**Who it is for**
- Crop-research groups that fly cameras for whole days from farm strips.
- We are a small start-up. Three aircraft must be with users for the coming growing season, then 12 a year.

**What it is**
- A petrol-engined, fixed-wing research UAV on wheels.

**Flying**
- Payload: 5 kg and 40 W.
- 6 hours at 90 km/h; 120 km/h when needed.
- Stall below 65 km/h at full weight, ready to land.
- Take-off mass under 25 kg, the limit of our flight permission.

**What it must carry**
- Spectrograph 50 × 50 × 115 mm and camera 50 × 44 × 40 mm, each with a 30 mm lens looking straight down.
- Computer 88 × 70 × 30 mm; transponder 70 × 20 × 46 mm.
- Autopilot 120 × 60 × 40 mm, kept away from ignition noise.

**Handling**
- Rigged span under 4.1 m, for the field shelter.
- Dismantled, it fits a van space 2.4 × 1.2 × 1.1 m.
- Two people rig it in 15 minutes with hand tools.

**Loads and surroundings**
- 4 g in flight and 3 g on landing, at full weight.
- Mown grass up to 60 mm high.
- −10 to +40 °C, full sun, spilt fuel and oil.

**Safety**
- No single failure in the engine's suspension may release the engine.
- The engine stops if the autopilot fails. A safety pilot can take over by radio.

**Cost**
- Selling price about €40,000 without payload.
- Airframe materials and outside work under €9,000 each.
- All tooling for the first batch under €10,000.
- Processes and suppliers are open.

**Design reasoning**

**How much wing, fuel and engine**

At 25 kg the aircraft weighs 245 N. I choose 0.97 m² of wing. Without flaps, at a lift coefficient of 1.3, it stalls at √(2 × 245 / (1.225 × 0.97 × 1.3)) = 17.8 m/s, or 64 km/h, which leaves no margin. Flaps over the inner half of each wing should raise the coefficient to about 1.7, and the stall falls to 56 km/h.

A span of 4.1 m would cut induced drag by a fifth. That is only about 4% of the total at 90 km/h, and root bending rises by 12%. I stop at 3.66 m.

With an assumed lift-to-drag ratio of 10 and a propeller efficiency of 0.65, cruise takes 24.5 N × 25 m/s / 0.65 = 940 W, plus about 110 W for the alternator. At 0.6 kg/kWh that is 0.63 kg/h. The tank holds 6.0 litres, or 4.4 kg, which gives 7 hours. A bought 40 cm³ two-stroke of 3 kW covers take-off and 120 km/h.

**Keeping the cameras' view clean**

A pusher engine between twin booms would keep exhaust off the lenses. It needs a second boom, and it puts about 3 kg behind the wing. I put the engine in the nose, ahead of a square pod and one slim boom. The exhaust pipe ends 152 mm from the centreline, 110 mm outboard of the nearer lens axis, and points outward.

The wing goes on top, so the belly is free for two 40 mm windows. The tank lies under the wing, so burning fuel moves the balance little. The payload sits ahead of it, clear of the main legs. The computer stands on 55 mm posts above the camera.

A low tailplane would be simpler, but it would cut through the boom and sit in the exhaust film. A T-tail bolts to one saddle with four screws. The price is a bent 19 × 1 mm tube up the fin. At 120 km/h the tail can lift 0.137 m² × 680 Pa × 0.8 = 75 N. The first boom former stands about 700 mm ahead of that load. If the shell behind it gives no help, the 21 × 0.9 mm boom tube sees 75 × 700 / 274 = 192 MPa there, and 6061-T6 yields at about 275 MPa. Ahead of that former the shell must take over the bending, because the tube's front end sits in only 6 mm of plywood.

**Shells without moulding shops**

Glass and carbon shells would be lighter and stiffer. They also need finished moulds and days of lay-up per aircraft, against a €10,000 tooling limit and a season's deadline. The cost aim decides this: fuselage halves, wing skins and tail skins are vacuum-formed ABS, and most of the strength lies in a frame inside. The shapes must therefore leave their tools, so deck and belly fall away by 2° from the seam.

Ribs, bulkheads and floors are laser-cut plywood with tabs and slots that locate each other, so they need no jig of their own. Cowl, spinner, tips and wing centre are sintered nylon, which needs no tool. The tank is the exception: it is roto-moulded polyethylene, because it must be one seamless vessel.

**A wing that comes apart**

A one-piece wing does not fit the van. Each panel slides 275 mm onto a bent 25 × 3 mm tube of 7075 and is held by two M4 screws from below. At 4 g each side lifts 490 N, centred about 820 mm out. At the fuselage side that is 490 × 725 = 355 N m, and 355,000 / 1,022 = 347 MPa in the joiner, before the wing's own weight is taken off. 7075-T6 yields near 480 MPa.

Where the joiner ends, two 7075 spar caps take over. They are 2 mm thick, 14.4 mm wide there and 28.7 mm apart: 240,000 / 28.7 / 28.8 = 290 MPa. Skins bonded to caps and rear web close the torsion box.

**Moving the surfaces**

Flap, aileron and elevator share one section: 0.6 mm ABS wrapped round nylon ribs, turning on a 2 mm stainless wire. The lugs are 2 mm thick in 4 mm slots, because ABS grows about 0.07 mm per metre and kelvin more than aluminium. The elevator's outer hinges are 354 mm from the middle and shift 0.9 mm at 35 K, inside the 1 mm allowed.

The thin servos give 0.5 N m continuously and 1.05 N m at peak. At 120 km/h, with assumed hinge coefficients of 0.2 (0.3 for the rudder's 30°), elevator and rudder each need about 0.46 N m and an aileron 0.43. A flap at 40°, with a coefficient of 0.6, needs 0.59 N m on a 73 km/h approach. Its 45 mm horn on a 25 mm arm raises the servo's 0.5 N m to at least 0.9. Flaps must stay up above 90 km/h.

Steering and throttle use standard servos of 0.6 N m. Turning the nose wheel at rest takes about 46 N × 0.8 × 11 mm of trail = 0.40 N m. The throttle is estimated at 0.4 N m.

**An engine that cannot fall off**

Plain bonded rubber mounts are cheap, but the upper ones would be pulled, and a torn bond frees the engine. Here each of four eyes sits between two rubber rings on a bolted steel sleeve. Whether an eye is pulled or pushed along its bolt, a ring is pressed. If the rubber is lost, the eye's 12 mm bore cannot pass the 18 mm washer. About 3 kg hangs 155 mm ahead of eyes 100 mm apart, so each mount takes 29.4 × 155 / 100 / 2 = 23 N per g.

**Landing on grass**

The main legs are flat 7075 springs, 6 mm thick, with no shock absorber to buy. At 3 g each wheel takes 368 N. The first bend starts 254 mm inboard of the wheel, which gives 368 × 254 / 360 = 260 MPa, of the same 480. A 15 mm birch plate carries this moment from leg to leg at about 22 MPa, of about 40 along the grain. The propeller clears the ground by 99 mm when the aircraft stands.

**Power, leads and hoses**

Autopilot with payload, servos, and ignition each have their own battery. The regulator needs 64 W of the alternator's 100 W to charge all three. The payload draws 40 / 11.1 = 3.6 A behind a 5 A fuse. A relay on the servo board cuts the ignition when the autopilot's contact opens. The safety pilot's receiver also plugs into that board. If his commands passed through the autopilot, they would be lost when it fails. So a bought module on the board, fed from the servo battery, takes the serial commands of both. It makes the servos' pulses from the pilot's when he switches over, or when the autopilot's stop.

The autopilot sits behind the tank, almost half a metre from the ignition module. Wing and tail leads meet keyed plugs at the roots. The elevator's lead runs inside the boom tube.

**Building and servicing**

The plywood frame and boom tube are bonded first, and the fuselage halves close round them. Rudder, gear, engine, tank and electronics follow, then cowl and propeller, and last the wing and tailplane. The control surfaces' servos come out on screwed hatches. Batteries and avionics have their own lids. Payload and tank lie under the wing's centre section, which comes off with four M5 screws, its plugs and an air hose. That is slow for a payload change.

**Check against the brief**

- **Payload:** 40 W met if the alternator still gives 64 W at cruising speed, which its maker must confirm. The supplied units fit. The tray with 5 kg at 4 g is to be tested.
- **6 hours, 120 km/h, stall below 65 km/h:** 7 hours, about 2.1 kW of 3, and 56 km/h by estimate; to be tested.
- **Under 25 kg:** 14 empty + 5 + 4.4 = 23.4 kg by estimate. The airframe may come out a kilogram heavier, which would leave 0.6 kg; to be weighed.
- **Autopilot kept from ignition:** the distance is there, but the ignition's supply runs through the servo board beside it, and the ignition module's speed lead ends in it. Both need filters, not yet in the model; interference is to be tested.
- **Span:** met, 3.66 m against 4.1.
- **Van:** met. The fuselage with its tail is 2.11 × 0.85 × 0.92 m, of 2.4 × 1.2 × 1.1, and a panel is about 1.75 m long; both stand on edge in the 0.35 m beside it.
- **15-minute rigging:** to be timed.
- **4 g and 3 g:** the members above pass on paper; the spar web beside the joiner, the shell ahead of the first boom former and the nose leg are still to be calculated, and the whole load path is to be tested.
- **Grass:** met standing, 99 mm against 60; hard landings are to be tested.
- **Temperature:** the hinges allow 35 K either way. Dark flaps or a black rudder in full sun might exceed that, so they are painted white like the wing; to be tested. The bonded wing skins cannot slide: along their aluminium caps they want 0.07 × 1.57 × 35 = 3.8 mm more. Their buckling and engine cooling at +40 °C have to be worked out before release. Li-ion cells must not be charged below 0 °C, so at −10 °C the packs must be kept warm, for which the model has nothing yet.
- **Fuel and oil:** plywood near them must be varnished; the model still leaves it bare. Petrol attacks bare ABS, so the shell depends on its paint, which must be fuel-proof; to be tested.
- **Engine retention:** captive by geometry if the rubber fails, and three bolts remain if one breaks; to be proved by test. Whether one rail holds if the other cracks needs a sum first. **Engine stop:** wired through the servo board, whose relay isn't drawn yet; to be tested. **Safety pilot:** provided, also when the autopilot fails, by the changeover module on the servo board; to be tested with the autopilot switched off.
- **Cost:** not costed. Formed ABS, laser-cut plywood and sintered nylon serve it.
- **Three aircraft this season, then 12 a year:** not shown; suppliers must first quote prices and delivery times for parts and tools.

Weak spots, all still open:
- With a full tank, the bay needs an estimated 2.7 kg of payload or ballast for balance. The units drawn weigh 0.95 kg, so 1.75 kg of ballast needs a fixed place.
- If the changeover module itself fails, neither the autopilot nor the pilot moves the servos, and the engine runs on. The autopilot must therefore be set to open its contact, which doesn't pass through the module, when the aircraft no longer obeys; to be tested before users fly it.
- Three engine vibration modes are estimated at 73 to 105 Hz, inside the running range, so the mounts miss their purpose there; the modes must be measured. Softer rubber rings must bring them well below the engine's cruising speed; their stiffness and the shaking when throttled back have to be worked out, and the engine will need more room in the cowl.
- The legs' bends, at six times the thickness, need a crack check.

The model that follows still has the old rubber rings and cowl. Please don't hand an aircraft to users until both are changed, and until they, the pilot's changeover and the white flaps and rudder are tested.

design.py (build123d, millimetres) builds the pieces and their assembly, and ends with product, the parts list, where each made piece names the folder of its shop programs. Its other words: bodies: what moves as one, the first standing still; joins: how the copies of a body hold; joints: a tree, each at 0 in the pose drawn; loops: pins that close a linkage; rolls: how it runs on the floor; cables: drawn only; order: each copy with the way it comes from, and how far; show: about six seconds of the product at work; along: threaded on before the wire is fixed; yearly: how many are made in a year; spec: the ratings, loads, sizes and flows of such a product; drives: what moves each axis; tools: tool points with their payload; balances: it walks, flies, swims or balances. Part 1 of 5:

FILE: design.py
"""Petrol-engined research UAV: high wing, pod and boom, T-tail, tricycle gear.

Airframe sizes: x forward from the firewall's front face, y to the left, z up, the belly level.
STANCE sets the airframe on its three wheels.
"""
import functools
import math
from collections import defaultdict

from build123d import *


LEFT, RIGHT = 1, -1
SIDES = {LEFT: "Left", RIGHT: "Right"}
BOND, THIN_BOND = 0.2, 0.09  # epoxy line under a wing skin; under the other skins, and a side of a trimmed seam
FIT = 0.1  # play a side of a tab in its slot
PRINT_PLAY = 0.3  # on a printed bore
CLEAR = {3: 3.2, 4: 4.5, 5: 5.5, 6: 6.6, 8: 8.2}  # the hole that a screw passes

# Fuselage: x, belly, deck, half width, upper and lower corner radius
POD_HALF, BELLY = 95, 330
POD = [(-1680, 435, 487, 13, 10, 10), (-1600, 433, 488, 14, 10, 10), (-1420, 432, 490, 22, 18, 18),
       (-1300, 430, 492, 26, 21, 21), (-1090, 424, 497, 33, 26, 24), (-970, 412, 499, 40, 28, 24),
       (-850, 387, 502, 52, 32, 24), (-740, 354, 505, 69, 30, 20), (-660, 334, 508, 82, 24, 14),
       (-600, BELLY, 511, 89, 18, 11), (-540, BELLY, 513, 93, 13, 9), (-460, BELLY, 515, POD_HALF, 8, 8),
       (0, BELLY, 510, POD_HALF, 8, 8), (40, BELLY, 510, POD_HALF, 8, 8)]
POD_STEP = 40
POD_WALL = 1.3
CROWN = 2  # deck and belly fall away from the seam, as draft
SILL, SEAT_FRONT, SEAT_REAR = 499, -68, -446
WING_BOLTS, WING_BOLT_Z = (-118, -317), 486
COWL_SCREWS_Z, CROSS_DOWEL_Y, CROSS_DOWEL_D, COWL_SCREW_DEPTH = (360, 425, 485), 85, 6, 16
ROCKERS, ROCKER_CUT = ((-49, 403), (-66, 403), (-26, 369)), (13, 19.4, 1)
CHARGE_JACK, LAMP, STATIC_PORT = (-58, 372), (-26, 392), (-624, 388)
FILLER, VENT = (-438, -50), (-438, -26)  # in the belly, behind the cameras and far from exhaust and switches
DRAINS, DRAIN_D = ((-178, 14), (-16, 14)), 4  # at the low ends of the tank's and the batteries' bays
FITTING_HOLE, STATIC_HOLE = 8.2, 4.1
TAPE_W, TAPE_T, NOSE_TAPE = 20, 0.3, 9  # glass tape behind the seams; so far it reaches back in a leading edge
WHIPS = {"Long whip": (-822, 168), "Short whip": (-1070, 105)}  # x, height
AERIAL_STAY, AERIAL_FEET, INSULATOR_AT, INSULATOR_L = (-1499, 0, 775), ((-451, -20), (-470, -75)), 0.23, 30  # two wires from the fin to the deck
AERIAL_HOLE, AERIAL_LEAD_Z = 2.5, 504
SMA_D, SMA_PITCH, SMA_REACH, SMA_NUT_H = 6.35, 0.706, 14, 2.3  # SMA bulkhead jack, 1/4-36
WHIP_SEAT, WHIP_HOLE, WHIP_BLOCK = 6.6, 8, (30, 15, 5)
HATCH_X, HATCH_SIZE, HATCH_R, HATCH_SCREWS = -547, (180, 124), 5, (169, 70)
BATTERY_HATCH, BATTERY_HATCH_SCREWS, LID_WALL = (SEAT_FRONT, -11), (34, 160), 1.5
CAMERA_X, CAMERA_Y, PORT_D = -115, 42, 40

# Fin and rudder
FIN_HALF, FIN_TOP, FIN_NOSE, FIN_BLEND = 11, 800, 48, 5
FIN_FOOT, FIN_SWEEP = (-1420, 490), 15.5
RUDDER_FOOT, RUDDER_RAKE = (-1598, 432), 6
RUDDER_TE, RUDDER_TOP, RUDDER_R, RUDDER_WALL = -1695, 798, 10.5, 1
FIN_SHROUD = 7  # the skin ends so far ahead of the hinge
RUDDER_HINGES, RUDDER_HORN = (40, 200, 330), 114  # along the hinge
FIN_POST_X, FIN_POST_T, FIN_POST_SPAN, FIN_POST_FOOT = 12, 6, (12, 367), 36  # two plies
FIN_SPAR_D, FIN_SPAR_WALL, FIN_SPAR_R = 19, 1, 76
FIN_SPAR_START, FIN_SPAR_KNEE, FIN_SPAR_RAKE = -1348, -1485, 14
CAP_T, CAP_SPIGOT = 6, 12
TAIL_SADDLE, TAIL_SADDLE_NECK, TAIL_SADDLE_SPIGOT, TAIL_SADDLE_BORE = (48, 6), 22, (16.8, 36), 12.2

# Plywood frame
FIREWALL_T, BULKHEAD_T, DOUBLER_T, DECK_T, FORMER_T = 9, 6, 3, 4, 3
TANK_BULKHEAD_X, MAIN_BULKHEAD_X, REAR_BULKHEAD_X = -170, -454, -646  # rear faces
FORMERS_X = (-860, -1120, -1400)
POD_ROOM = POD_WALL + THIN_BOND
DOUBLER_Y = POD_HALF - POD_WALL - BOND - DOUBLER_T
DOUBLER_FOOT, TAB = 341, 20
DOUBLER_TABS_Z = (390, 460)
BAY_FLOOR_Z, BAY_FLOOR_TABS = 346, (-95, -140)
TANK_FLOOR_Z, TANK_FLOOR_TABS = 352, (-195, -425)
GEAR_PLATE_Z, GEAR_PLATE_L, GEAR_PLATE_T, GEAR_PLATE_BEVEL = 337, 120, 15, 6  # its bevelled ends clear the belly's corners
GEAR_PLATE_HALF, GEAR_PLATE_HOLE = DOUBLER_Y + DOUBLER_T - FIT, 7.5
SHELF_Z, SHELF_HALF, SHELF_TABS_Y = 420, 66, (-40, 40)
HATCH_FRAME_Z, HATCH_FRAME_HALF, HATCH_FRAME_OPENING = 494, 70, (156, 118)
LEDGE_Y, LEDGE_TAB = 70, 40
BOOM_Z, BOOM_D, BOOM_WALL, BOOM_L, RUDDER_LEAD_Z = 461, 21, 0.9, 780, 442
LOOM_Y, LOOM_Z, LOOM_WAY = 80, 425, (12, 44)  # the leads pass beside the tank
FIREWALL_WAYS, GROMMET = ((62, 470), (-64, 476)), (17, 21, 26)  # bore, seat, lips

# Wing. A panel's own x runs forward from the hinge line, and z = 0 is the seam of its skins.
HINGE_X, HINGE_Z, INCIDENCE, DIHEDRAL = -372, 522, 2, 2.5
ROOT, PANEL_END, TIP_L = 97, 1770, 60
WING_LE = (246, 156)  # root, tip
WING_RISE = (31, 18.5)
WING_NOSE = (72, 36)  # the underside is flat behind this
UNDERSIDE, SHROUD, SHROUD_RISE = 8, 5, 8.7
SKIN = 1
WING_TIP = [(0, 156, -65, 1), (22, 150, -64, 0.92), (44, 126, -59, 0.64), (TIP_L, 72, -49, 0.25)]  # out, front, rear, thickness
WING_RIBS = [(ROOT, 6), (230, 6), (370, 6), (560, 3), (760, 3), (940, 3), (1130, 3), (1340, 3), (1660, 3)]  # y, thickness
SPAR_X, SPAR_WEB_T, SPAR_END = 110, 6, 1663
SADDLE, SADDLES_Y = (12, 50, 26.3), (129, 344)  # they carry the socket's load into the web
SPAR_CAP_T, SPAR_CAP_W = 2, (16, 7)
REAR_WEB_X, REAR_WEB_T = 9, 3
STRINGERS, STRINGER, STRINGER_END = (0.5, 0.87), (3, 6), 1133  # share of the upper skin's curve from the nose
JOINER_AT, JOINER_D, JOINER_WALL, JOINER_END, JOINER_R = (130, 10), 25, 3, 372, 600
SOCKET_D, SOCKET_WALL, SOCKET_L = 27, 0.9, 279
PANEL_SCREWS_Y, PANEL_SCREW_WAY = (330, 358), 9  # from below, through the socket into the joiner
DOWELS_AT, WING_PLUG_AT, HOSE_AT = ((28, 2), (214, 6)), (65, 6), (160, 8)
WING_LUG_Y, BOSS_Y = (83.4, 90.4), 78
PITOT_AT, PITOT_DROP, PITOT_HOLE, HOSE_D = (150, 480), 36, 8.2, 3
PLUG_D, THROUGH_SOCKET_L, HOSE_SOCKET = 12, 20, (10, 18)

# Flaps, ailerons and elevator share one section.
SURFACE_R, SURFACE_CHORD, SURFACE_SKIN, SURFACE_TE = 7.5, 65, 0.6, 0.65
WEDGE = math.degrees(math.asin((SURFACE_R - SURFACE_TE) / SURFACE_CHORD))
SURFACES = {"flap": dict(span=(100, 1020), ribs=(1, 3, 5), horn=630, travel=(-40, 0), pose=-40),
            "aileron": dict(span=(1024, 1767), ribs=(6, 7, 8), horn=1415, travel=(-20, 20), pose=0)}
SURFACE_RIB_W, WIRE_D, WIRE_SEAT, WIRE_BORE = 10, 2, 8, 2.4
KNUCKLE_W, FUNNEL_D, WIRE_POINT = 14, 9.4, 0.7  # funnels lead the pointed wire from rib to rib
RUDDER_WIRE, RUDDER_CLAMP, TIP_CLAMP = (2.5, 374), 16, 4  # along the hinge
LUG_T, LUG_H, LUG_L = 2, 8, 40
LUG_SLOT, RUDDER_SLOT = 4, 3.2  # the plastic surfaces grow and shrink along their hinges
HORN_T, HORN_TANG, HORN_LEAN, EYE_D = 2, (-24.5, -9.5), 10, 3.1
HORN_SLOT, SKIN_SLOT_X = (HORN_TANG[0] - 0.5, HORN_TANG[1] + 0.5), -2
ARM, ROD_SPAN, LINK_Y, SOCKET_REACH, JAM_NUT_H = 25, 60, -6, 18, 1.5  # arm and horn alike: a parallelogram
FLAP_HORN, FLAP_ARM_ANGLE = 45, -52  # a longer horn gears the flap down; where its servo's arm stands with the flap lowered
SERVO_HATCH, SERVO_HATCH_AT, SERVO_HATCH_T = (54, 60), (-7.5, 18), 1.5  # from the servo's shaft and arm
SERVO_OPENING = (SERVO_HATCH[0] + 1, SERVO_HATCH[1] + 1, 4)
SERVO_HATCH_SCREWS, SERVO_LUGS, SERVO_HALF = (44, 50), ((-26, 22), (11, 22)), 5
SERVO_PLUG_AT, SERVO_PLUG, SERVO_SOCKET = (-27, 5), (5.5, 6, 3), (7, 10, 4.4)  # on the hatch, beside the servo
SERVO_HOLES = [(x, z) for x in (-5, 5) for z in (14, -34)]  # standard servo, 48 x 10
SERVO_SEAT, SERVO_LUG_T, SERVO_FRAME_T = 16.5, 1.5, 2.5

# Tailplane, x forward from its hinge line
TAIL_X, TAIL_Z, TAIL_HALF, TAIL_LE, TAIL_NOSE = -1615, 825, 400, (125, 88), 26
TAIL_TIP = [(0, 88, -65, 1), (10, 85, -65, 0.92), (19, 74, -63, 0.66), (26, 46, -58, 0.28)]
TAIL_RIBS, TAIL_RIB_T, TAIL_SPAR_T, TAIL_TIP_SPIGOT = (150, 350), 3, 4, 8
TAIL_CAP_BACK, TAIL_CAP_W, TAIL_CAP_T, TAIL_CAP_END, TAIL_WEB_T = 20, (10, 4), 1, 391, 3  # the main spar, behind the leading edge
TAIL_PLUG_X, TAIL_BOLTS, TAIL_BLOCK_W, TAIL_SLEEVE = 70, (26, 26), 40, (4.2, 6)
ELEVATOR_HALF, ELEVATOR_HORN = 398, -110

# Landing gear
MAIN_X, MAIN_Z, HALF_TRACK, MAIN_TYRE = -318, 67, 325, (140, 48)
NOSE_X, NOSE_Z, NOSE_RAKE, NOSE_TYRE = 124, 83, 15, (114, 40)
LEG_T, LEG_W, LEG_R, LEG_ANGLE = 6, (60, 34), 36, 48
LEG_KNEE_Y, LEG_FOOT_Y, LEG_END, LEG_BOLTS_Y = 88, 295, 15, (12, 58)
LEG_TOE_R, GEAR_NOTCH, GEAR_NOTCH_Z = 12, 66, GEAR_PLATE_Z + 0.5
HUB_W, HUB_D, HUB_FLANGE, HUB_FLANGE_T, HUB_BORE = 32, 32, 46, 3, 13
HUB_SPIGOT, HUB_SCREWS, HUB_TAP = 19, (3, 25), 7  # the outer flange is screwed on: count, pitch circle
BEARING_D, BEARING_BORE, BEARING_W, BEARING_SEAT = 16, 8, 5, 15.99  # 688, pressed in
TYRE_BORE = 31  # stretched onto the hub
AXLE_SHOULDER, AXLE_FLANGE, AXLE_FLANGE_T, SPACER_BORE = 10.5, 18, 2.5, 8.2
AXLE_FLATS = 15  # for a spanner
AXLE_STUD, AXLE_RELIEF, AXLE_TAP, NOSE_AXLE_HEAD_D = 17, (6.2, 2.5), 11, 16  # M8 stud, M5 hole
STRUT_FOOT, STRUT_SHOULDER, STRUT_TOP = 100, 268, 364  # along the steering axis, from the axle
STRUT_D, STRUT_FOOT_D, STRUT_TAPER, STRUT_JOURNAL, STRUT_SCREWS = 20, 16, 60, 14, (110, 128)
FORK_D, FORK_R, FORK_Y, FORK_TOP, FORK_KNEES, FORK_END = 8, 20, 31, 140, (88, 52), 10
FORK_FLAT, FORK_FLAT_L = 0.5, 8  # ground for the set screws
BLOCK_SPAN, BLOCK_SCREWS = (270, 350), [(y, z) for y in (-18, 18) for z in (352, 416)]
BUSH_SEAT, BLOCK_LUG_D = 17.95, 28
BUSH_D, BUSH_BORE, BUSH_L, BUSH_FLANGE, BUSH_FLANGE_T = 18, 14.1, 14, 23, 2
TILLER_Z, TILLER_HUB, TILLER_H = 352.6, 26, 10  # with end play for the nylon block to grow
STEERING_SCREWS_Z, THROTTLE_SCREWS_Z = (368, 392), (436, 452)
BRACKET_T, BRACKET_R, SERVO_WINDOW = 2, 2, ((-10.4, 10.4), (-30.4, 10.4))

# Nose: x, bottom, top, half width, upper and lower corner radius
COWL = [(-10, 327.5, 512.5, 97.2, 10, 10), (10, 327, 512.5, 97.2, 11, 11), (50, 321, 508, 98, 18, 18), (110, 317, 504, 97, 22, 24),
        (155, 315, 501, 95, 30, 34), (190, 312, 489, 90, 54, 56), (214, 309, 477, 85, 72, 72), (232, 307, 469, 81, 78, 78)]
HUMP = [(14, 460, 503, 36, 14, 10), (36, 460, 521, 46, 18, 10), (62, 460, 526, 48, 18, 10), (148, 455, 529, 48, 22, 10),
        (175, 445, 519, 46, 24, 10), (200, 435, 495, 40, 24, 10), (224, 420, 462, 28, 14, 10)]
CHIN = [(-6, 278, 350, 57, 10, 24), (40, 274, 350, 58, 10, 25), (100, 270, 350, 58, 10, 26), (160, 271, 350, 56, 10, 30),
        (190, 279, 355, 50, 10, 32), (212, 294, 360, 41, 10, 30), (229, 315, 370, 26, 10, 22)]
COWL_WALL, COWL_MOUTH, COWL_SCREW_Y = 1.6, 130, 97
COWL_VENTS_X, COWL_VENT_Z, COWL_VENT = (68, 90, 112), 514, (13, 15)
COWL_SLOT_AT, COWL_SLOT, COWL_SLIT_AT, COWL_SLIT, COWL_DRAIN = (32, 410), (9, 36), (48, 510.5), (20, 4), (30, 285, 7)
INLET_Z, INLET, INLET_R = 293, (90, 26), 12  # the cooling air's inlet in the chin, its size
DUCT_X, DUCT_Z, DUCT, DUCT_WALL = (185, 206), 312, (84, 62), 3  # it widens from the inlet to the face of the fins
SILENCER_WINDOW = (78, 196), (60, 110), (310, 386)  # the silencer lies in the slipstream, in the left cheek

# Engine installation, x forward from the propeller hub
HUB_X, THRUST_Z, DOWN_THRUST = 238, 388, 2
SPINNER_D, SPINNER_L, SPINNER_BELLY, SPINNER_WALL = 160, 172, (72, 60), 1.5
SPINNER_SKIRT, BACKPLATE_GROOVE = 4, (134, 156)  # the backplate's rim holds the skirt in
BACKPLATE_T, BACKPLATE_STEP, BACKPLATE_HOLES = 4, 2, (6, 32, 47)  # count, diameter, radius
PROP_HUB, PROP_WASHER, PROP_SHAFT, BACKPLATE_BORE, WASHER_BORE = (44, 26), (42, 5), 10, 10.05, 10.2
PROP = [(10, 28, 18, 15), (45, 39, 15, 30), (80, 44, 10, 32), (130, 46, 7, 24), (180, 40, 5, 17), (225, 29, 3.5, 14), (254, 12, 2, 13)]  # radius, chord, thickness, angle
PROP_NUT_H, POST_END, POST_D, POST_STEM, SPINNER_SEAT = 8.4, 140, 16, 10, 152
WASHER_BEVEL, POST_TAPS, POST_TOMMY = (8, 2), (18, 16), (4, 44)
POST_START = BACKPLATE_T + PROP_HUB[1] + PROP_WASHER[1] + PROP_NUT_H
CYLINDER_X, THROTTLE_AT, ENGINE_BOLTS_X = -90, (-138, 44), (-74, -106)
THROTTLE_SPAN, THROTTLE_SKEW = 90, 45  # the rod runs back and to the right, to a servo on the firewall
SILENCER_AT, SILENCER_BOLTS_X, SILENCER_BOLT_Z, SILENCER_FACES = (68, -36), (-104, -76), -42, (42, 88)
BAFFLE_X, BAFFLE_DEPTH, BAFFLE_T, BAFFLE_R, BAFFLE_WINDOW = (-128, -62), 104, 1, 16, (48, 24)
RAIL_Y, RAIL_T, RAIL_H, RAIL_HEEL, RAIL_END = 37, 12, 14, 18, -64
RAIL_FOOT_T, RAIL_FOOT_EYE, RAIL_FOOT_TAPER, RAIL_SCREWS_Z, RAIL_TAP = 6, 22, 8, (372, 428), 12
RAIL_DOWEL_Z, RAIL_DOWEL_DEPTH, RAIL_DOWEL_SEAT, RAIL_DOWEL_HOLE = 408, 14, 5.98, 6.2  # pressed into the rail, it pilots the foot
ISOLATOR, ISOLATORS_Z, BAFFLE_SCREWS_X = (20, 8), (350, 450), (-120, -90)
ISOLATOR_SQUEEZE, ISOLATOR_BORE, ISOLATOR_COLLAR, ISOLATOR_SEAT = 1, 11, (12.05, 2.5), 12  # the collar is pressed in
ISOLATOR_SLEEVE, SNUBBER, SNUBBER_T = (5.3, 8), (5.5, 18), 2  # the washer is ISO 7094 M5, wider than the foot's bore
ISOLATOR_H = ISOLATOR[1] - ISOLATOR_SQUEEZE
ISOLATOR_SLEEVE_L = 2 * ISOLATOR_H + RAIL_FOOT_T
RAIL_FOOT_X = SNUBBER_T + ISOLATOR_H
RAIL_BACK = RAIL_FOOT_X + RAIL_FOOT_T
IGNITION_AT, REGULATOR_AT, BOX_EARS = (0, 478), (-68, 379), 36

# Tank, batteries, payload and avionics
TANK_X, TANK, TANK_R, TANK_WALL = -305, (264, 162, 155), 15, 2.5
TANK_Z = TANK_FLOOR_Z + DECK_T
BUNG_X, BUNG_D, BUNG_SQUEEZE, TANK_STRAPS_X, STRAP_W = -205, 24, 0.75, (-232, -400), 20
BATTERY_X, BATTERY = -32, (38, 70)
PACKS = {"Avionics battery": (38, 56), "Servo battery": (-9, 38), "Ignition battery": (-47, 38)}  # y, width
FUSE_AT, FUSE = (-56, 446), (30, 12, 10)
MOUNT = (10, 12)
PAYLOAD_TRAY, PAYLOAD_MOUNTS, LENS_D = (92, 150), (78, 134), 30
PAYLOAD_Z = BAY_FLOOR_Z + DECK_T + MOUNT[1]
CAMERA_SCREWS, TRANSPONDER_SCREWS, COMPUTER_POSTS, COMPUTER_Y, COMPUTER_Z = 42, 60, (74, 40), -36, 55
AVIONICS_TRAY, AVIONICS_MOUNTS = (152, 114), (138, 98)
AVIONICS_Z = SHELF_Z + DECK_T + MOUNT[1]
AUTOPILOT, AUTOPILOT_Y, AUTOPILOT_SCREWS = (120, 60, 40), 25, (104, 44)
AUTOPILOT_PORTS, PORT_Y, PORT_H = {"speed": 38, "payload": 26, "pitot": 14, "static": 4}, 14, 5  # on its top, under the hatch
GPS_X, RECEIVER_AT = -25, (42, 8)
BOARD, BOARD_T, BOARD_Y, BOARD_SCREWS, BOARD_SPACER = (100, 46), 1.6, -32, (92, 38), 10
SERVO_HEADERS = {name: (-37 + 7.6 * k, -13) for k, name in enumerate(
    ("rudder", "elevator", "left flap", "left aileron", "right flap", "right aileron", "steering", "throttle"))}
SUPPLY_PLUG, IGNITION_PLUGS, AUTOPILOT_PLUG, RECEIVER_PLUG = (37, -9), ((37, 13), (37, 4)), (-24, 14), (-12, 4)
CHANGEOVER_AT, CHANGEOVER = (13, 7), (28, 18, 5)  # on the servo board, between its plugs


def tan(angle):
    return math.tan(math.radians(angle))


def sin(angle):
    return math.sin(math.radians(angle))


def cos(angle):
    return math.cos(math.radians(angle))


# Frames of the sub-assemblies in the airframe
AIRFRAME = Location()
WING = Pos(HINGE_X, 0, HINGE_Z) * Rot(0, -INCIDENCE, 0)
PANEL = {side: WING * Rot(side * DIHEDRAL, 0, 0) for side in SIDES}
TAIL = Pos(TAIL_X, 0, TAIL_Z)
FIN = Pos(RUDDER_FOOT[0], 0, RUDDER_FOOT[1]) * Rot(0, -RUDDER_RAKE, 0)  # z up the hinge
NOSE = Pos(NOSE_X, 0, NOSE_Z) * Rot(0, -NOSE_RAKE, 0)  # z up the steering axis
ENGINE = Pos(HUB_X, 0, THRUST_Z) * Rot(0, DOWN_THRUST, 0)
FLAT_XZ, FLAT_YZ = Plane.XZ.location, Plane.YZ.location

# Frames of the linkages: y along the hinge, x toward the servo, the arms toward -z
RUDDER_LINK = FIN * Plane((0, 0, RUDDER_HORN), (1, 0, 0), (0, 1, 0)).location
ELEVATOR_LINK = TAIL * Pos(0, ELEVATOR_HORN, 0)
STEERING_LINK = NOSE * Plane((0, 0, TILLER_Z + TILLER_H - HORN_T / 2), (0, 1, 0), (-1, 0, 0)).location
THROTTLE_LINK = ENGINE * Plane((THROTTLE_AT[0], 0, THROTTLE_AT[1]), (0, 1, 0), (-1, 0, 0)).location * Rot(0, -180 + THROTTLE_SKEW, 0)
STEERING_SERVO, THROTTLE_SERVO = STEERING_LINK * Pos(ROD_SPAN, 0, 0), THROTTLE_LINK * Pos(THROTTLE_SPAN, 0, 0) * Rot(0, 180 - THROTTLE_SKEW, 0)

WHEELBASE = math.hypot(NOSE_X - MAIN_X, NOSE_Z - MAIN_Z)
NOSE_DOWN = math.degrees(math.asin((NOSE_Z - MAIN_Z) / WHEELBASE) + math.asin((MAIN_TYRE[0] - NOSE_TYRE[0]) / 2 / WHEELBASE))
STANCE = Pos(MAIN_X, 0, MAIN_TYRE[0] / 2) * Rot(0, NOSE_DOWN, 0) * Pos(-MAIN_X, 0, -MAIN_Z)

FOOT = (Align.CENTER, Align.CENTER, Align.MIN)
HEAD = (Align.CENTER, Align.CENTER, Align.MAX)


def point(frame, x, y, z):
    return (frame * Pos(x, y, z)).position


def aim(at, toward):
    return Plane(at, z_dir=toward).location


def corners(size, x=0, y=0):
    return [(x + i * size[0] / 2, y + j * size[1] / 2) for i in (-1, 1) for j in (-1, 1)]


def rod(a, b, d, mode=Mode.ADD):
    """A round bar, or a bore, from a to b in the part that is being built."""
    a, b = Vector(a), Vector(b)
    with Locations(aim(a, b - a)):
        Cylinder(d / 2, (b - a).length, align=FOOT, mode=mode)


def bore(a, b, d):
    rod(a, b, d, Mode.SUBTRACT)


def block(xs, ys, zs, mode=Mode.ADD):
    """A box between these limits in the part that is being built."""
    with Locations(tuple(sum(v) / 2 for v in (xs, ys, zs))):
        Box(*(abs(v[1] - v[0]) for v in (xs, ys, zs)), mode=mode)


def window(xs, ys, radius=0, mode=Mode.SUBTRACT):
    """A rectangle between these limits in the sketch that is being drawn."""
    with Locations((sum(xs) / 2, sum(ys) / 2)):
        size = abs(xs[1] - xs[0]), abs(ys[1] - ys[0])
        RectangleRounded(*size, radius, mode=mode) if radius else Rectangle(*size, mode=mode)


def holes(places, d):
    with Locations(*places):
        Circle(d / 2, mode=Mode.SUBTRACT)


def about(middle, width):
    return middle - width / 2, middle + width / 2


def plate(sketch, thickness):
    with BuildPart() as part:
        extrude(sketch.sketch, thickness, dir=(0, 0, 1))
    return part.part


def turned(outline):
    """A piece turned about z from its outline of (radius, z)."""
    with BuildPart() as part:
        with BuildSketch(Plane.XZ):
            Polygon(*outline, align=None)
        revolve(axis=Axis.Z)
    return part.part


def mirrored(left):
    with BuildPart() as part:
        add(left)
        mirror(about=Plane.XZ, mode=Mode.REPLACE)
    return part.part


def tube(d, wall, length):
    with BuildPart() as part:
        with BuildSketch():
            Circle(d / 2)
            Circle(d / 2 - wall, mode=Mode.SUBTRACT)
        extrude(amount=length)
    return part.part


def faired(rows, x):
    """The row at x, on curves that pass through the given rows and never overshoot them."""
    k = min(max(sum(row[0] <= x for row in rows) - 1, 0), len(rows) - 2)
    h = rows[k + 1][0] - rows[k][0]
    t = (x - rows[k][0]) / h

    def slope(i, column):
        rates = [(rows[j + 1][column] - rows[j][column]) / (rows[j + 1][0] - rows[j][0]) for j in (max(i - 1, 0), min(i, len(rows) - 2))]
        return 2 * rates[0] * rates[1] / sum(rates) if rates[0] * rates[1] > 0 else 0

    return [(1 + 2 * t) * (1 - t) ** 2 * rows[k][c] + t * (1 - t) ** 2 * h * slope(k, c)
            + t * t * (3 - 2 * t) * rows[k + 1][c] + t * t * (t - 1) * h * slope(k + 1, c) for c in range(1, len(rows[0]))]


def section(rows, x, inset=0, past=None):
    """The (y, z) outline at x; with past, only the left half, carried so far beyond the seam."""
    low, high, half, upper, lower = faired(rows, x)
    low, high, half, fall = low + inset, high - inset, half - inset, tan(CROWN)
    side = [(half, low + half * fall), (half, high - half * fall)]
    if past is None:
        outline = [(0, low), *side, (0, high), *[(-y, z) for y, z in side[::-1]]]
    else:
        outline = [(-past, low - past * fall), *side, (-past, high + past * fall)]
    with BuildSketch() as sketch:
        Polygon(*outline, align=None)
        for (_, z), radius in zip(side, (lower, upper)):
            fillet([v for v in sketch.vertices() if abs(abs(v.X) - half) < 1e-6 and abs(v.Y - z) < 1e-6], radius - inset)
    return sketch.face()


def hull(rows, count, inset=0, past=None, ends=(0, 0)):
    """A loft through evenly spaced sections; ends: how far its two ends are shifted along x."""
    wires = []
    for k in range(count):
        x, shift = (a + (b - a) * k / (count - 1) for a, b in ((rows[0][0], rows[-1][0]), ends))
        wires.append((Plane.YZ.offset(x + shift) * section(rows, x, inset, past)).outer_wire())
    return Solid.make_loft(wires)


def deck(x, y=0):
    """Height of the fuselage's top."""
    _, high, half, radius, _ = faired(POD, x)
    beyond = max(abs(y) - half + radius, 0)
    return high - min(abs(y), half - radius) * tan(CROWN) - radius + math.sqrt(max(radius ** 2 - beyond ** 2, 0))


def belly_place(x, y):
    """On the belly's outer face, z outward."""
    return aim((x, y, faired(POD, x)[0] + abs(y) * tan(CROWN)), (0, math.copysign(sin(CROWN), y), -cos(CROWN)))


def nose_curve(le, length, depth, inset=0):
    """Control points from the leading edge to where the flank is flat; depth carries the sign."""
    flank = depth - math.copysign(inset, depth)
    return [(le - inset, 0), (le - inset - 0.3, 0.7 * flank), (le - 0.35 * length - 0.4 * inset, flank), (le - length, flank)]


def slab_face(le, length, depth, rear, inset=0, past=None):
    """A round nose with flat flanks; with past, one flank only, carried so far beyond the seam."""
    curve = nose_curve(le, length, depth, inset)
    with BuildSketch() as sketch:
        with BuildLine():
            Bezier(*curve)
            if past is None:
                Bezier(*[(x, -z) for x, z in curve])
                Polyline(curve[-1], (rear, curve[-1][1]), (rear, -curve[-1][1]), (curve[-1][0], -curve[-1][1]))
            else:
                below = -math.copysign(past, depth)
                Polyline(curve[-1], (rear, curve[-1][1]), (rear, below), (curve[0][0] + past / 20, below), curve[0])
        make_face()
    return sketch.face()


def spanwise(faces, ruled=True):
    """A solid through (y, face) pairs, each face drawn in (x, z)."""
    return Solid.make_loft([(Plane.XZ.offset(-y) * face).outer_wire() for y, face in faces], ruled)


# ---------------------------------------------------------------- fuselage

DECK_OPENING = SEAT_REAR, BATTERY_HATCH[1] + 1  # for the wing and the battery hatch
BATTERY_HATCH_X = sum(BATTERY_HATCH) / 2
TAPE_ROOM = POD_ROOM + TAPE_T + FIT / 2


def fin_le(z):
    return FIN_FOOT[0] - (z - FIN_FOOT[1]) * tan(FIN_SWEEP)


def hinge_x(z):
    return RUDDER_FOOT[0] - (z - RUDDER_FOOT[1]) * tan(RUDDER_RAKE)


@functools.cache
def pod_body(inset, past=None):
    return hull(POD, (POD[-1][0] - POD[0][0]) // POD_STEP + 1, inset, past)


def fin_body(inset, past=None):
    return Solid.make_loft([(Plane.XY.offset(z) * slab_face(fin_le(z), FIN_NOSE, FIN_HALF, POD[0][0] + 10 - inset, inset, past)).outer_wire()
                            for z in (BOOM_Z + 5 - inset, FIN_TOP + 20 + inset)], True)


@functools.cache
def fuselage_body(inset, past):
    """Pod, boom and fin of the left half as one solid, longer and higher than the shell."""
    with BuildPart() as body:
        add(pod_body(inset, past))
        add(fin_body(inset, past - 1))
        root = [e for e in body.edges() if e.center().X < FIN_FOOT[0] and abs(e.center().Z - FIN_FOOT[1]) < 8 and 0 < e.center().Y < FIN_HALF + FIT and e.length > 20]
        fillet(root, FIN_BLEND + inset)
    return body.part


def static_port_place():
    x, z = STATIC_PORT
    half = [faired(POD, x + d)[2] for d in (-1, 0, 1)]
    return aim((x, -half[1], z), (-(half[2] - half[0]) / 2, -1, 0))


@functools.cache
def fuselage_shell():
    """What both halves have in common, as the left one."""
    with BuildPart() as shell:
        with BuildSketch(Plane.XZ.offset(-THIN_BOND)):
            heights = FIN_TOP - THIN_BOND, BELLY - 5
            Polygon(*[(-THIN_BOND, z) for z in heights[::-1]], *[(hinge_x(z) + FIN_SHROUD, z) for z in heights], align=None)
            window(DECK_OPENING, (SILL, SILL + 40))
            window(about(MAIN_X, GEAR_NOTCH), (BELLY - 10, GEAR_NOTCH_Z))
        extrude(amount=POD_HALF + 5, dir=(0, 1, 0))
        add(fuselage_body(0, 3), mode=Mode.INTERSECT)
        add(fuselage_body(POD_WALL, 14), mode=Mode.SUBTRACT)
        with BuildSketch(Plane.XY.offset(SILL)):
            with Locations((HATCH_X, 0)):
                RectangleRounded(*HATCH_SIZE, HATCH_R)
        extrude(amount=30, mode=Mode.SUBTRACT)
        for x, _ in WHIPS.values():
            bore((x, 0, deck(x) - 8), (x, 0, deck(x) + 5), WHIP_HOLE)
        for (x, y), d in [((CAMERA_X, CAMERA_Y), PORT_D), *[(place, DRAIN_D) for place in DRAINS]]:
            bore((x, y, BELLY - 5), (x, y, BELLY + 8), d)
        for x, z, d in [*[(x, WING_BOLT_Z, CLEAR[5]) for x in WING_BOLTS], *[(-FIREWALL_T / 2, z, CLEAR[3]) for z in COWL_SCREWS_Z]]:
            bore((x, POD_HALF - 4, z), (x, POD_HALF + 2, z), d)
    return shell.part


def make_left_fuselage_half():
    return fuselage_shell()


def make_right_fuselage_half():
    with BuildPart() as half:
        add(mirrored(fuselage_shell()))
        with BuildSketch(Plane.XZ.offset(POD_HALF - 5)):
            with Locations(*ROCKERS):
                RectangleRounded(*ROCKER_CUT)
            with Locations(CHARGE_JACK, LAMP):
                Circle(FITTING_HOLE / 2)
        extrude(amount=10, mode=Mode.SUBTRACT)
        bore(point(static_port_place(), 0, 0, -4), point(static_port_place(), 0, 0, 2), STATIC_HOLE)
        for place in (FILLER, VENT):
            bore(point(belly_place(*place), 0, 0, -4), point(belly_place(*place), 0, 0, 2), FITTING_HOLE)
        for x, y in AERIAL_FEET:
            bore((x, y, deck(x, y) + 1), (x, y, deck(x, y) - 5), AERIAL_HOLE)
        add(servo_opening(hatch_place(RUDDER_LINK, FIN_HALF, POD_WALL)), mode=Mode.SUBTRACT)
    return half.part


def seam_tape(xs, zs):
    """Behind the seam of deck or belly, so that each half is bonded on a lap."""
    with BuildPart() as tape:
        block(xs, about(0, TAPE_W), zs)
        add(pod_body(POD_ROOM), mode=Mode.INTERSECT)
        add(pod_body(POD_ROOM + TAPE_T), mode=Mode.SUBTRACT)
        for x, _ in WHIPS.values():
            bore((x, 0, deck(x) - 8), (x, 0, deck(x) + 5), WHIP_HOLE)
    return tape.part


def make_fin_tape():
    heights = FIN_FOOT[1] + 12, FIN_TOP - CAP_SPIGOT - 1
    with BuildPart() as tape:
        with BuildSketch(Plane.XZ):
            Polygon(*[(fin_le(z), z) for z in heights], *[(fin_le(z) - NOSE_TAPE, z) for z in heights[::-1]], align=None)
        extrude(amount=FIN_HALF, both=True)
        add(fin_body(POD_ROOM), mode=Mode.INTERSECT)
        add(fin_body(POD_ROOM + TAPE_T), mode=Mode.SUBTRACT)
    return tape.part


def bulkhead_face(x, taped=(BELLY - 1, BOOM_Z)):
    """The fuselage's inside at x, let in for the seam tapes between these heights."""
    with BuildSketch() as relief:
        window(about(0, TAPE_W + 1), taped, mode=Mode.ADD)
        add(section(POD, x, TAPE_ROOM), mode=Mode.SUBTRACT)
    with BuildSketch() as outline:
        add(section(POD, x, POD_ROOM))
        add(relief.sketch, mode=Mode.SUBTRACT)
    return outline.face()


def doubler_notches():
    for side in SIDES:
        for z in DOUBLER_TABS_Z:
            window((side * (DOUBLER_Y - FIT), side * POD_HALF), about(z, TAB + 2 * FIT))


def shelf_slots():
    for y in SHELF_TABS_Y:
        window(about(y, TAB + 2 * FIT), (SHELF_Z - FIT, SHELF_Z + DECK_T + 2 * FIT))
        window(about(y, TAB + 2 * FIT), (HATCH_FRAME_Z - FIT, HATCH_FRAME_Z + BULKHEAD_T + FIT))


def box_screws():
    """Where the ignition module and the regulator are screwed to the firewall."""
    return [*[(IGNITION_AT[0] + s * BOX_EARS, IGNITION_AT[1]) for s in SIDES], *[(REGULATOR_AT[0], REGULATOR_AT[1] + s * BOX_EARS) for s in SIDES]]


def bracket_screws(name):
    """Where a servo's bracket is screwed to the firewall."""
    servo, heights = {"steering": (STEERING_SERVO, STEERING_SCREWS_Z), "throttle": (THROTTLE_SERVO, THROTTLE_SCREWS_Z)}[name]
    return [(servo.position.Y, z) for z in heights]


def cross_dowels():
    return [(side * CROSS_DOWEL_Y, z) for side in SIDES for z in COWL_SCREWS_Z]


def make_firewall():
    with BuildSketch() as outline:
        add(section(POD, -FIREWALL_T, POD_ROOM))
        doubler_notches()
        holes([(side * RAIL_Y, z) for side in SIDES for z in ISOLATORS_Z], 6.5)
        holes([*BLOCK_SCREWS, *bracket_screws("steering"), *bracket_screws("throttle")], 5.5)
        holes(cross_dowels(), CROSS_DOWEL_D + FIT)
        holes(FIREWALL_WAYS, GROMMET[1])
        holes(box_screws(), 2)
    with BuildPart() as firewall:
        extrude(outline.sketch, FIREWALL_T, dir=(0, 0, 1))
        for side in SIDES:
            for z in COWL_SCREWS_Z:
                bore((side * POD_HALF, z, FIREWALL_T / 2), (side * (POD_HALF - COWL_SCREW_DEPTH), z, FIREWALL_T / 2), CLEAR[3])
    return firewall.part


def make_tank_bulkhead():
    with BuildSketch() as outline:
        add(bulkhead_face(TANK_BULKHEAD_X))
        window(about(0, 2 * (DOUBLER_Y - FIT)), (BELLY, SILL), mode=Mode.INTERSECT)
        for side in SIDES:
            for z in DOUBLER_TABS_Z:
                window((0, side * (DOUBLER_Y + DOUBLER_T)), about(z, TAB), mode=Mode.ADD)
            window((side * (LOOM_Y - LOOM_WAY[0] / 2), side * POD_HALF), about(LOOM_Z, LOOM_WAY[1]), 4)
        window((-58, 58), (372, 480), 18)
    return plate(outline, BULKHEAD_T)


def make_main_bulkhead():
    with BuildSketch() as outline:
        add(bulkhead_face(MAIN_BULKHEAD_X + BULKHEAD_T))
        doubler_notches()
        shelf_slots()
        for side in SIDES:
            window(about(side * (LOOM_Y + 1), LOOM_WAY[0]), about(LOOM_Z, LOOM_WAY[1]), 4)
        window((-66, 66), (350, 406), 16)
        window((-66, 66), (446, 486), 12)
        window(about(AERIAL_FEET[0][1], 6), (AERIAL_LEAD_Z - 1.5, SILL + 30))
    return plate(outline, BULKHEAD_T)


def make_rear_bulkhead():
    with BuildSketch() as outline:
        add(bulkhead_face(REAR_BULKHEAD_X))
        shelf_slots()
        window((-60, 60), (352, 406), 18)
        holes([(0, BOOM_Z)], BOOM_D + 2 * FIT)
        holes([(side * 45, BOOM_Z) for side in SIDES], 36)
    return plate(outline, BULKHEAD_T)


def boom_former(x):
    """It slides along the tube until it seats in the tapering right half, and is bonded there."""
    low, high, half, _, _ = faired(POD, x)
    with BuildSketch() as outline:
        add(bulkhead_face(x, (BELLY, SILL + 20)))
        holes([(0, BOOM_Z)], BOOM_D + 2 * FIT)
        if high - BOOM_Z > 38:
            holes([(0, BOOM_Z + 25)], 12)
            holes([(0, (low + BOOM_Z - BOOM_D / 2) / 2)], 0.8 * half)
        else:
            holes([(0, RUDDER_LEAD_Z)], 7)
    return plate(outline, FORMER_T)


def make_boom_tube():
    return tube(BOOM_D, BOOM_WALL, BOOM_L)


def make_doubler():
    rear = MAIN_BULKHEAD_X + BULKHEAD_T
    with BuildSketch() as outline:
        window((rear, -FIREWALL_T), (DOUBLER_FOOT, SILL), mode=Mode.ADD)
        for z in DOUBLER_TABS_Z:
            window((MAIN_BULKHEAD_X, 0), about(z, TAB), mode=Mode.ADD)
            window((TANK_BULKHEAD_X - FIT, TANK_BULKHEAD_X + BULKHEAD_T + FIT), about(z, TAB + 2 * FIT))
        for floor, tabs in ((BAY_FLOOR_Z, BAY_FLOOR_TABS), (TANK_FLOOR_Z, TANK_FLOOR_TABS)):
            for x in tabs:
                window(about(x, TAB + 2 * FIT), (floor - FIT, floor + DECK_T + FIT))
        window(about(MAIN_X, GEAR_PLATE_L + 2 * FIT), (BELLY, GEAR_PLATE_Z + GEAR_PLATE_T))
        window(about(BATTERY_HATCH_X, LEDGE_TAB + 2 * FIT), (SILL - BULKHEAD_T, SILL))
        window((-78, -16), (356, 420), 6)
        for xs in ((-152, -92), (-290, -190), (-430, -345)):
            window(xs, (374, 466), 20)
        holes([(x, WING_BOLT_Z) for x in WING_BOLTS], CLEAR[5])
    return plate(outline, DOUBLER_T)


def floor_tabs(tabs):
    for x in tabs:
        window(about(x, TAB), about(0, 2 * (DOUBLER_Y + DOUBLER_T)), mode=Mode.ADD)


def make_bay_floor():
    with BuildSketch() as outline:
        window((TANK_BULKHEAD_X + BULKHEAD_T, BATTERY_X + BATTERY[0] / 2), about(0, 2 * (DOUBLER_Y - FIT)), mode=Mode.ADD)
        floor_tabs(BAY_FLOOR_TABS)
        holes([(CAMERA_X, side * CAMERA_Y) for side in SIDES], PORT_D + 4)
        holes(corners(PAYLOAD_MOUNTS, CAMERA_X), 3.4)
        for y, _ in PACKS.values():
            window(about(BATTERY_X - BATTERY[0] / 2 - 2, 4), about(y, STRAP_W + 2))
    return plate(outline, DECK_T)


def leg_bolts():
    return [(MAIN_X, side * y) for side in SIDES for y in LEG_BOLTS_Y]


def make_tank_floor():
    with BuildSketch() as outline:
        window((MAIN_BULKHEAD_X + BULKHEAD_T, TANK_BULKHEAD_X), about(0, 2 * (DOUBLER_Y - FIT)), mode=Mode.ADD)
        floor_tabs(TANK_FLOOR_TABS)
        window(about(MAIN_X, 80), (-72, 72), 14)
        window((MAIN_BULKHEAD_X - 6, FILLER[0] + 8), (FILLER[1] - 10, VENT[1] + 10), 4)
        for x in TANK_STRAPS_X:
            window(about(x, 40), (-52, 52), 14)
            for side in SIDES:
                window(about(x, STRAP_W + 2), (side * TANK[1] / 2, side * (TANK[1] / 2 + 4)))
    return plate(outline, DECK_T)


def make_gear_plate():
    with BuildPart() as part:
        with BuildSketch(Plane.YZ.offset(MAIN_X)):
            foot = GEAR_PLATE_HALF - GEAR_PLATE_T * tan(GEAR_PLATE_BEVEL)
            Polygon((-foot, 0), (foot, 0), (GEAR_PLATE_HALF, GEAR_PLATE_T), (-GEAR_PLATE_HALF, GEAR_PLATE_T), align=None)
        extrude(amount=GEAR_PLATE_L / 2, both=True)
        with Locations(*leg_bolts()):
            Hole(GEAR_PLATE_HOLE / 2)
    return part.part


def bay_deck(half):
    """A deck between the main and rear bulkheads, with its tabs."""
    window((REAR_BULKHEAD_X + BULKHEAD_T, MAIN_BULKHEAD_X), (-half, half), mode=Mode.ADD)
    for y in SHELF_TABS_Y:
        window((REAR_BULKHEAD_X, MAIN_BULKHEAD_X + BULKHEAD_T), about(y, TAB), mode=Mode.ADD)


def make_avionics_shelf():
    with BuildSketch() as outline:
        bay_deck(SHELF_HALF)
        window(about(HATCH_X, 116), (-44, 44), 16)
        holes(corners(AVIONICS_MOUNTS, HATCH_X), 3.4)
    return plate(outline, DECK_T)


def make_hatch_frame():
    with BuildSketch() as outline:
        bay_deck(HATCH_FRAME_HALF)
        window(about(HATCH_X, HATCH_FRAME_OPENING[0]), about(0, HATCH_FRAME_OPENING[1]), 4)
        holes(corners(HATCH_SCREWS, HATCH_X), 4.5)
    return plate(outline, BULKHEAD_T)


def lid_boss(x, y, seat):
    """A counterbored post under a lid, for an M3 screw."""
    rod((x, y, seat), (x, y, deck(x, y) - LID_WALL / 2), 9.6)
    bore((x, y, seat), (x, y, seat + 3), 3.4)
    bore((x, y, seat + 3), (x, y, seat + 20), 6.4)


def make_avionics_hatch():
    seat, half = HATCH_FRAME_Z + BULKHEAD_T, HATCH_SIZE[1] / 2
    with BuildPart() as hatch:
        for k in range(-2, 3):
            x = HATCH_X + k * HATCH_SIZE[0] / 4
            ridge = [(y, deck(x) - abs(y) * tan(CROWN)) for y in (-half, 0, half)]
            with BuildSketch(Plane.YZ.offset(x)):
                Polygon(*[(y, z - LID_WALL) for y, z in ridge], *ridge[::-1], align=None)
        loft()
        for x, y in corners(HATCH_SCREWS, HATCH_X):
            lid_boss(x, y, seat)
        with BuildSketch(Plane.XY.offset(seat - 1)):
            with Locations((HATCH_X, 0)):
                RectangleRounded(HATCH_SIZE[0] - 1, HATCH_SIZE[1] - 1, HATCH_R - 0.5)
        extrude(amount=30, mode=Mode.INTERSECT)
    return hatch.part


def make_hatch_ledge():
    """Let into a doubler's edge; y runs outward."""
    with BuildSketch() as outline:
        window(about(0, BATTERY_HATCH[1] - BATTERY_HATCH[0]), (LEDGE_Y, DOUBLER_Y - FIT), mode=Mode.ADD)
        window(about(0, LEDGE_TAB), (LEDGE_Y, DOUBLER_Y + DOUBLER_T), mode=Mode.ADD)
        holes([(x, y) for x, y in corners(BATTERY_HATCH_SCREWS) if y > 0], 4.5)
    return plate(outline, BULKHEAD_T)


def make_battery_hatch():
    with BuildPart() as hatch:
        for inset, mode in ((0, Mode.ADD), (LID_WALL, Mode.SUBTRACT)):
            add(Solid.make_loft([(Plane.YZ.offset(x) * section(POD, x, inset)).outer_wire() for x in BATTERY_HATCH]), mode=mode)
        split(bisect_by=Plane.XY.offset(SILL + FIT))
        for x, y in corners(BATTERY_HATCH_SCREWS, BATTERY_HATCH_X):
            lid_boss(x, y, SILL)
    return hatch.part


def make_aerial_block():
    length, width, depth = WHIP_BLOCK
    with BuildPart() as seat:
        with BuildSketch(Plane.YZ):
            Polygon((0, 0), *[(s * width / 2, z) for s, z in ((-1, -width / 2 * tan(CROWN)), (-1, -depth), (1, -depth), (1, -width / 2 * tan(CROWN)))], align=None)
        extrude(amount=length / 2, both=True)
        bore((0, 0, 1), (0, 0, -depth), WHIP_SEAT)
    return seat.part


def make_window():
    with BuildSketch() as outline:
        Circle(PORT_D / 2 + 5)
    return plate(outline, 2)


# ---------------------------------------------------------------- fin and rudder

FIN_ROOM = FIN_HALF - POD_ROOM
FIN_RIB_AT = RUDDER_HINGES[1] + LUG_T / 2 + FIT / 2
FIN_SPAR_X, FIN_SPAR_TOP = TAIL_X + TAIL_PLUG_X, FIN_TOP + CAP_T


def fin_spar_line():
    """In (x, z): out of the boom tube, up the fin, and upright under the tailplane."""
    return [(FIN_SPAR_START, BOOM_Z), (FIN_SPAR_KNEE, BOOM_Z), (FIN_SPAR_X, BOOM_Z + (FIN_SPAR_KNEE - FIN_SPAR_X) / tan(FIN_SPAR_RAKE)), (FIN_SPAR_X, FIN_SPAR_TOP)]

def make_fin_spar():
    with BuildPart() as spar:
        with BuildLine(Plane.XZ) as path:
            FilletPolyline(*fin_spar_line(), radius=FIN_SPAR_R)
        with BuildSketch(Plane(path.line @ 0, z_dir=path.line % 0)):
            Circle(FIN_SPAR_D / 2)
            Circle(FIN_SPAR_D / 2 - FIN_SPAR_WALL, mode=Mode.SUBTRACT)
        sweep(path=path.line)
    return spar.part


def tail_saddle_outline():
    """(radius, z) from the spigot's end to the face that carries the tailplane."""
    (d, t), (spigot, length), shoulder = TAIL_SADDLE, TAIL_SADDLE_SPIGOT, FIN_SPAR_TOP - TAIL_Z + UNDERSIDE
    return [(spigot / 2 - 0.5, shoulder - length), (spigot / 2, shoulder - length + 0.5), (spigot / 2, shoulder), (TAIL_SADDLE_NECK / 2, shoulder),
            (TAIL_SADDLE_NECK / 2, -t), (d / 2, -t), (d / 2, 0)]


def make_tail_saddle():
    outline = tail_saddle_outline()
    with BuildPart() as saddle:
        add(turned([(TAIL_SADDLE_BORE / 2, outline[0][1]), *outline, (TAIL_SADDLE_BORE / 2, 0)]))
        for x, y in corners(TAIL_BOLTS):
            bore((x, y, 0), (x, y, -TAIL_SADDLE[1]), 4)
    return saddle.part


def make_fin_post():
    """One of two plies; they carry the rudder's hinges and close the fin behind."""
    foot = faired(POD, point(FIN, FIN_POST_X, 0, FIN_POST_FOOT).X)[2] - POD_ROOM
    with BuildSketch() as outline:
        window((-FIN_ROOM, FIN_ROOM), FIN_POST_SPAN, mode=Mode.ADD)
        window((-foot, foot), (FIN_POST_SPAN[0], FIN_POST_FOOT), mode=Mode.ADD)
        for z in RUDDER_HINGES:
            window(about(0, LUG_H + 2 * FIT), (z - LUG_T / 2 - FIT, z + LUG_T / 2 + FIT + (FORMER_T if z == RUDDER_HINGES[1] else 0)))
    return plate(outline, FIN_POST_T / 2)


def make_fin_rib():
    """From the post to the spar, on which its hollow end seats."""
    knee, lean = point(FIN.inverse(), FIN_SPAR_KNEE, 0, BOOM_Z), FIN_SPAR_RAKE - RUDDER_RAKE
    spar, radius = knee.X - (FIN_RIB_AT + FORMER_T - knee.Z) * tan(lean), FIN_SPAR_D / 2 / cos(lean)
    with BuildSketch() as outline:
        window((FIN_POST_X + FIN_POST_T, spar - 5), (-FIN_ROOM, FIN_ROOM), mode=Mode.ADD)
        window((FIN_POST_X, FIN_POST_X + FIN_POST_T + 1), about(0, LUG_H), mode=Mode.ADD)
        window((LUG_L + 6, spar - radius - 7), (-5, 5), 4.5)
        holes([(spar, 0)], 2 * radius)
    return plate(outline, FORMER_T)


def make_fin_cap():
    seat, le, post = TAIL_Z - UNDERSIDE, fin_le(FIN_TOP), point(FIN, FIN_POST_X + FIN_POST_T, 0, FIN_POST_SPAN[1]).X
    with BuildPart() as cap:
        with BuildSketch(Plane.XY.offset(FIN_TOP)):
            add(slab_face(le, FIN_NOSE, FIN_HALF, post - 1, POD_WALL + BOND))
            window(about(FIN_SPAR_X, 10), (-FIN_HALF, FIN_HALF))
        extrude(amount=-CAP_SPIGOT)
        split(bisect_by=Plane(FIN * Pos(FIN_POST_X + FIN_POST_T + FIT, 0, 0) * FLAT_YZ))  # the spigot is bonded to the post
        with BuildSketch(Plane.XY.offset(FIN_TOP)):
            add(slab_face(le, FIN_NOSE, FIN_HALF, hinge_x(FIN_TOP) - 8))
            fillet(vertices().group_by(Axis.X)[0], 9)
            with Locations((FIN_SPAR_X, 0)):
                Circle(FIN_SPAR_D / 2 + 3.5)
        extrude(amount=CAP_T)
        with BuildSketch(Plane.XY.offset(FIN_TOP + CAP_T)):
            window((TAIL_X + REAR_WEB_X, FIN_SPAR_X - TAIL_SADDLE[0] / 2 - 1), about(0, 17), 8, Mode.ADD)
        extrude(amount=seat - FIN_TOP - CAP_T)
        block((post + 5, FIN_SPAR_X - FIN_SPAR_D / 2 - 3), (-6.5, 6.5), (FIN_TOP - CAP_SPIGOT, FIN_TOP + 3), Mode.SUBTRACT)
        bore((FIN_SPAR_X, 0, FIN_TOP - CAP_SPIGOT), (FIN_SPAR_X, 0, FIN_SPAR_TOP), FIN_SPAR_D + PRINT_PLAY)
        bore(point(FIN, 0, 0, 360), point(FIN, 0, 0, RUDDER_WIRE[1] + 4), WIRE_BORE)
    return cap.part


def wedge_face(radius, chord, edge, inset=0):
    """A round nose on the hinge, and flat flanks to a trailing edge that is edge thick a side."""
    angle = math.degrees(math.asin((radius - edge) / chord))
    r = radius - inset
    flank = (-r * sin(angle), r * cos(angle))
    end = min(chord, (r - 0.5) / sin(angle))
    half = (r - end * sin(angle)) / cos(angle)
    with BuildSketch() as sketch:
        with BuildLine():
            ThreePointArc((flank[0], -flank[1]), (r, 0), flank)
            Polyline(flank, (-end, half), (-end, -half), (flank[0], -flank[1]))
        make_face()
    return sketch.face()


def rudder_body(inset, stations):
    chord = lambda s: (point(FIN, 0, 0, s).X - RUDDER_TE) / cos(RUDDER_RAKE)
    return Solid.make_loft([(Plane.XY.offset(s) * wedge_face(RUDDER_R, chord(s), 0.6, inset)).outer_wire() for s in stations], True)


def wire_clamp(at, out, reach):
    """The hole for an M3 insert, whose set screw bears on a hinge wire."""
    at, out = Vector(at), Vector(out)
    bore(at + out * 2, at + out * reach, 4)
    bore(at, at + out * 2, 3.4)


def make_rudder():
    height = (RUDDER_TOP - RUDDER_FOOT[1]) / cos(RUDDER_RAKE)
    solid = sorted([*RUDDER_HINGES, RUDDER_HORN])
    with BuildPart() as rudder:
        add(rudder_body(0, (0, height + 12)))
        split(bisect_by=Plane((0, 0, height), z_dir=(sin(RUDDER_RAKE), 0, cos(RUDDER_RAKE))), keep=Keep.BOTTOM)
        split(bisect_by=Plane((0, 0, 5.5), z_dir=(sin(2 * RUDDER_RAKE), 0, cos(2 * RUDDER_RAKE))), keep=Keep.TOP)
        for low, high in zip([24, *[s + 3 for s in solid]], [*[s - 3 for s in solid], height - 3]):
            add(rudder_body(RUDDER_WALL, (low, high)), mode=Mode.SUBTRACT)  # hollow between the ribs
        bore((-34, 0, 0), (-34, 0, solid[-1] + 5), 5)  # lets the powder out
        bore((0, 0, 0), (0, 0, height + 2), WIRE_BORE)
        wire_clamp((0, 0, RUDDER_CLAMP), (0, 1, 0), RUDDER_R + 1)
        for s in RUDDER_HINGES:
            block((-LUG_H / 2 - 0.8, RUDDER_R + 1), (-RUDDER_R - 1, RUDDER_R + 1), about(s, RUDDER_SLOT), Mode.SUBTRACT)
        block((HORN_TANG[0] - FIT, HORN_TANG[1] + 2.5), (-RUDDER_R - 1, 1), about(RUDDER_HORN, HORN_T + 2 * FIT), Mode.SUBTRACT)
    return rudder.part


# ---------------------------------------------------------------- wing

def along_span(ends, y):
    return ends[0] + (ends[1] - ends[0]) * (y - ROOT) / (PANEL_END - ROOT)


def upper_curve(y, inset=0):
    """Control points of the wing's upper surface, from the leading edge to the shroud."""
    le, rise = along_span(WING_LE, y), along_span(WING_RISE, y)
    chord = le - SHROUD
    return [(le - inset, 0), (le - 0.5 - inset, 0.55 * rise - 0.6 * inset), (le - 0.2 * chord - 0.2 * inset, 1.45 * rise - 1.2 * inset),
            (le - 0.58 * chord, rise - 0.9 * inset), (SHROUD, SHROUD_RISE - 1.02 * inset)]


def lower_curve(y, inset=0):
    return nose_curve(along_span(WING_LE, y), along_span(WING_NOSE, y), -UNDERSIDE, inset)


def on_upper(y, share, inset):
    """The (x, z) that lies this share of the way along the upper curve."""
    return Vector(*[sum(math.comb(4, k) * share ** k * (1 - share) ** (4 - k) * p[i] for k, p in enumerate(upper_curve(y, inset))) for i in (0, 1)])


def upper_height(y, x, inset):
    low, high = 0, 1
    for _ in range(30):
        share = (low + high) / 2
        at = on_upper(y, share, inset)
        low, high = (share, high) if at.X > x else (low, share)
    return at.Y


def wing_face(y, inset=0):
    upper, lower = upper_curve(y, inset), lower_curve(y, inset)
    with BuildSketch() as sketch:
        with BuildLine():
            Bezier(*upper)
            Polyline(upper[-1], (SHROUD, lower[-1][1]), lower[-1])
            Bezier(*lower)
        make_face()
    return sketch.face()


def trimmed(skin, up, span):
    """A skin that leaves room for the epoxy at its seam and its ends."""
    with BuildPart() as part:
        add(skin)
        block((0, WING_LE[0] + 1), (span[0] + THIN_BOND, span[1] - THIN_BOND), (up * THIN_BOND, up * 2 * WING_RISE[0]), Mode.INTERSECT)
    return part.part


def skin_face(outer, inner):
    """The section of a skin between two curves; one that ends ahead of the shroud runs on flat."""
    with BuildSketch() as sketch:
        with BuildLine():
            for curve in (outer, inner):
                Bezier(*curve)
                if curve[-1][0] > SHROUD:
                    Line(curve[-1], (SHROUD, curve[-1][1]))
            Line(outer[0], inner[0])
            Line((SHROUD, outer[-1][1]), (SHROUD, inner[-1][1]))
        make_face()
    return sketch.face()


def hatch_place(link, flank, wall):
    """The frame of a servo hatch: x = 0 at the shaft, y = 0 at the arm, z = 0 on the hatch's inner face."""
    seat = -flank + wall + FIT
    return link * Pos(math.sqrt(ROD_SPAN ** 2 - (seat + SERVO_HALF) ** 2), 0, seat)


def servo_opening(place, hand=1):
    with BuildPart() as opening:
        with BuildSketch(Plane(place * Pos(SERVO_HATCH_AT[0], hand * SERVO_HATCH_AT[1], 1))):
            RectangleRounded(*SERVO_OPENING)
        extrude(amount=-4)
    return opening.part


@functools.cache
def make_left_upper_skin():
    span = ROOT, PANEL_END
    return trimmed(spanwise([(y, skin_face(upper_curve(y), upper_curve(y, SKIN))) for y in span]), 1, span)


def make_right_upper_skin():
    return mirrored(make_left_upper_skin())


@functools.cache
def lower_skin():
    with BuildPart() as skin:
        span = ROOT, PANEL_END
        add(trimmed(spanwise([(y, skin_face(lower_curve(y), lower_curve(y, SKIN))) for y in span]), -1, span))
        for surface in SURFACES.values():
            add(servo_opening(hatch_place(Pos(0, surface["horn"], 0), UNDERSIDE, SKIN), -1), mode=Mode.SUBTRACT)
        for y in PANEL_SCREWS_Y:
            bore((JOINER_AT[0], y, -UNDERSIDE - 1), (JOINER_AT[0], y, 0), PANEL_SCREW_WAY)
    return skin.part


def make_left_lower_skin():
    with BuildPart() as skin:
        add(lower_skin())
        bore((*PITOT_AT, -UNDERSIDE - 1), (*PITOT_AT, 0), PITOT_HOLE)
    return skin.part


def make_right_lower_skin():
    return mirrored(lower_skin())
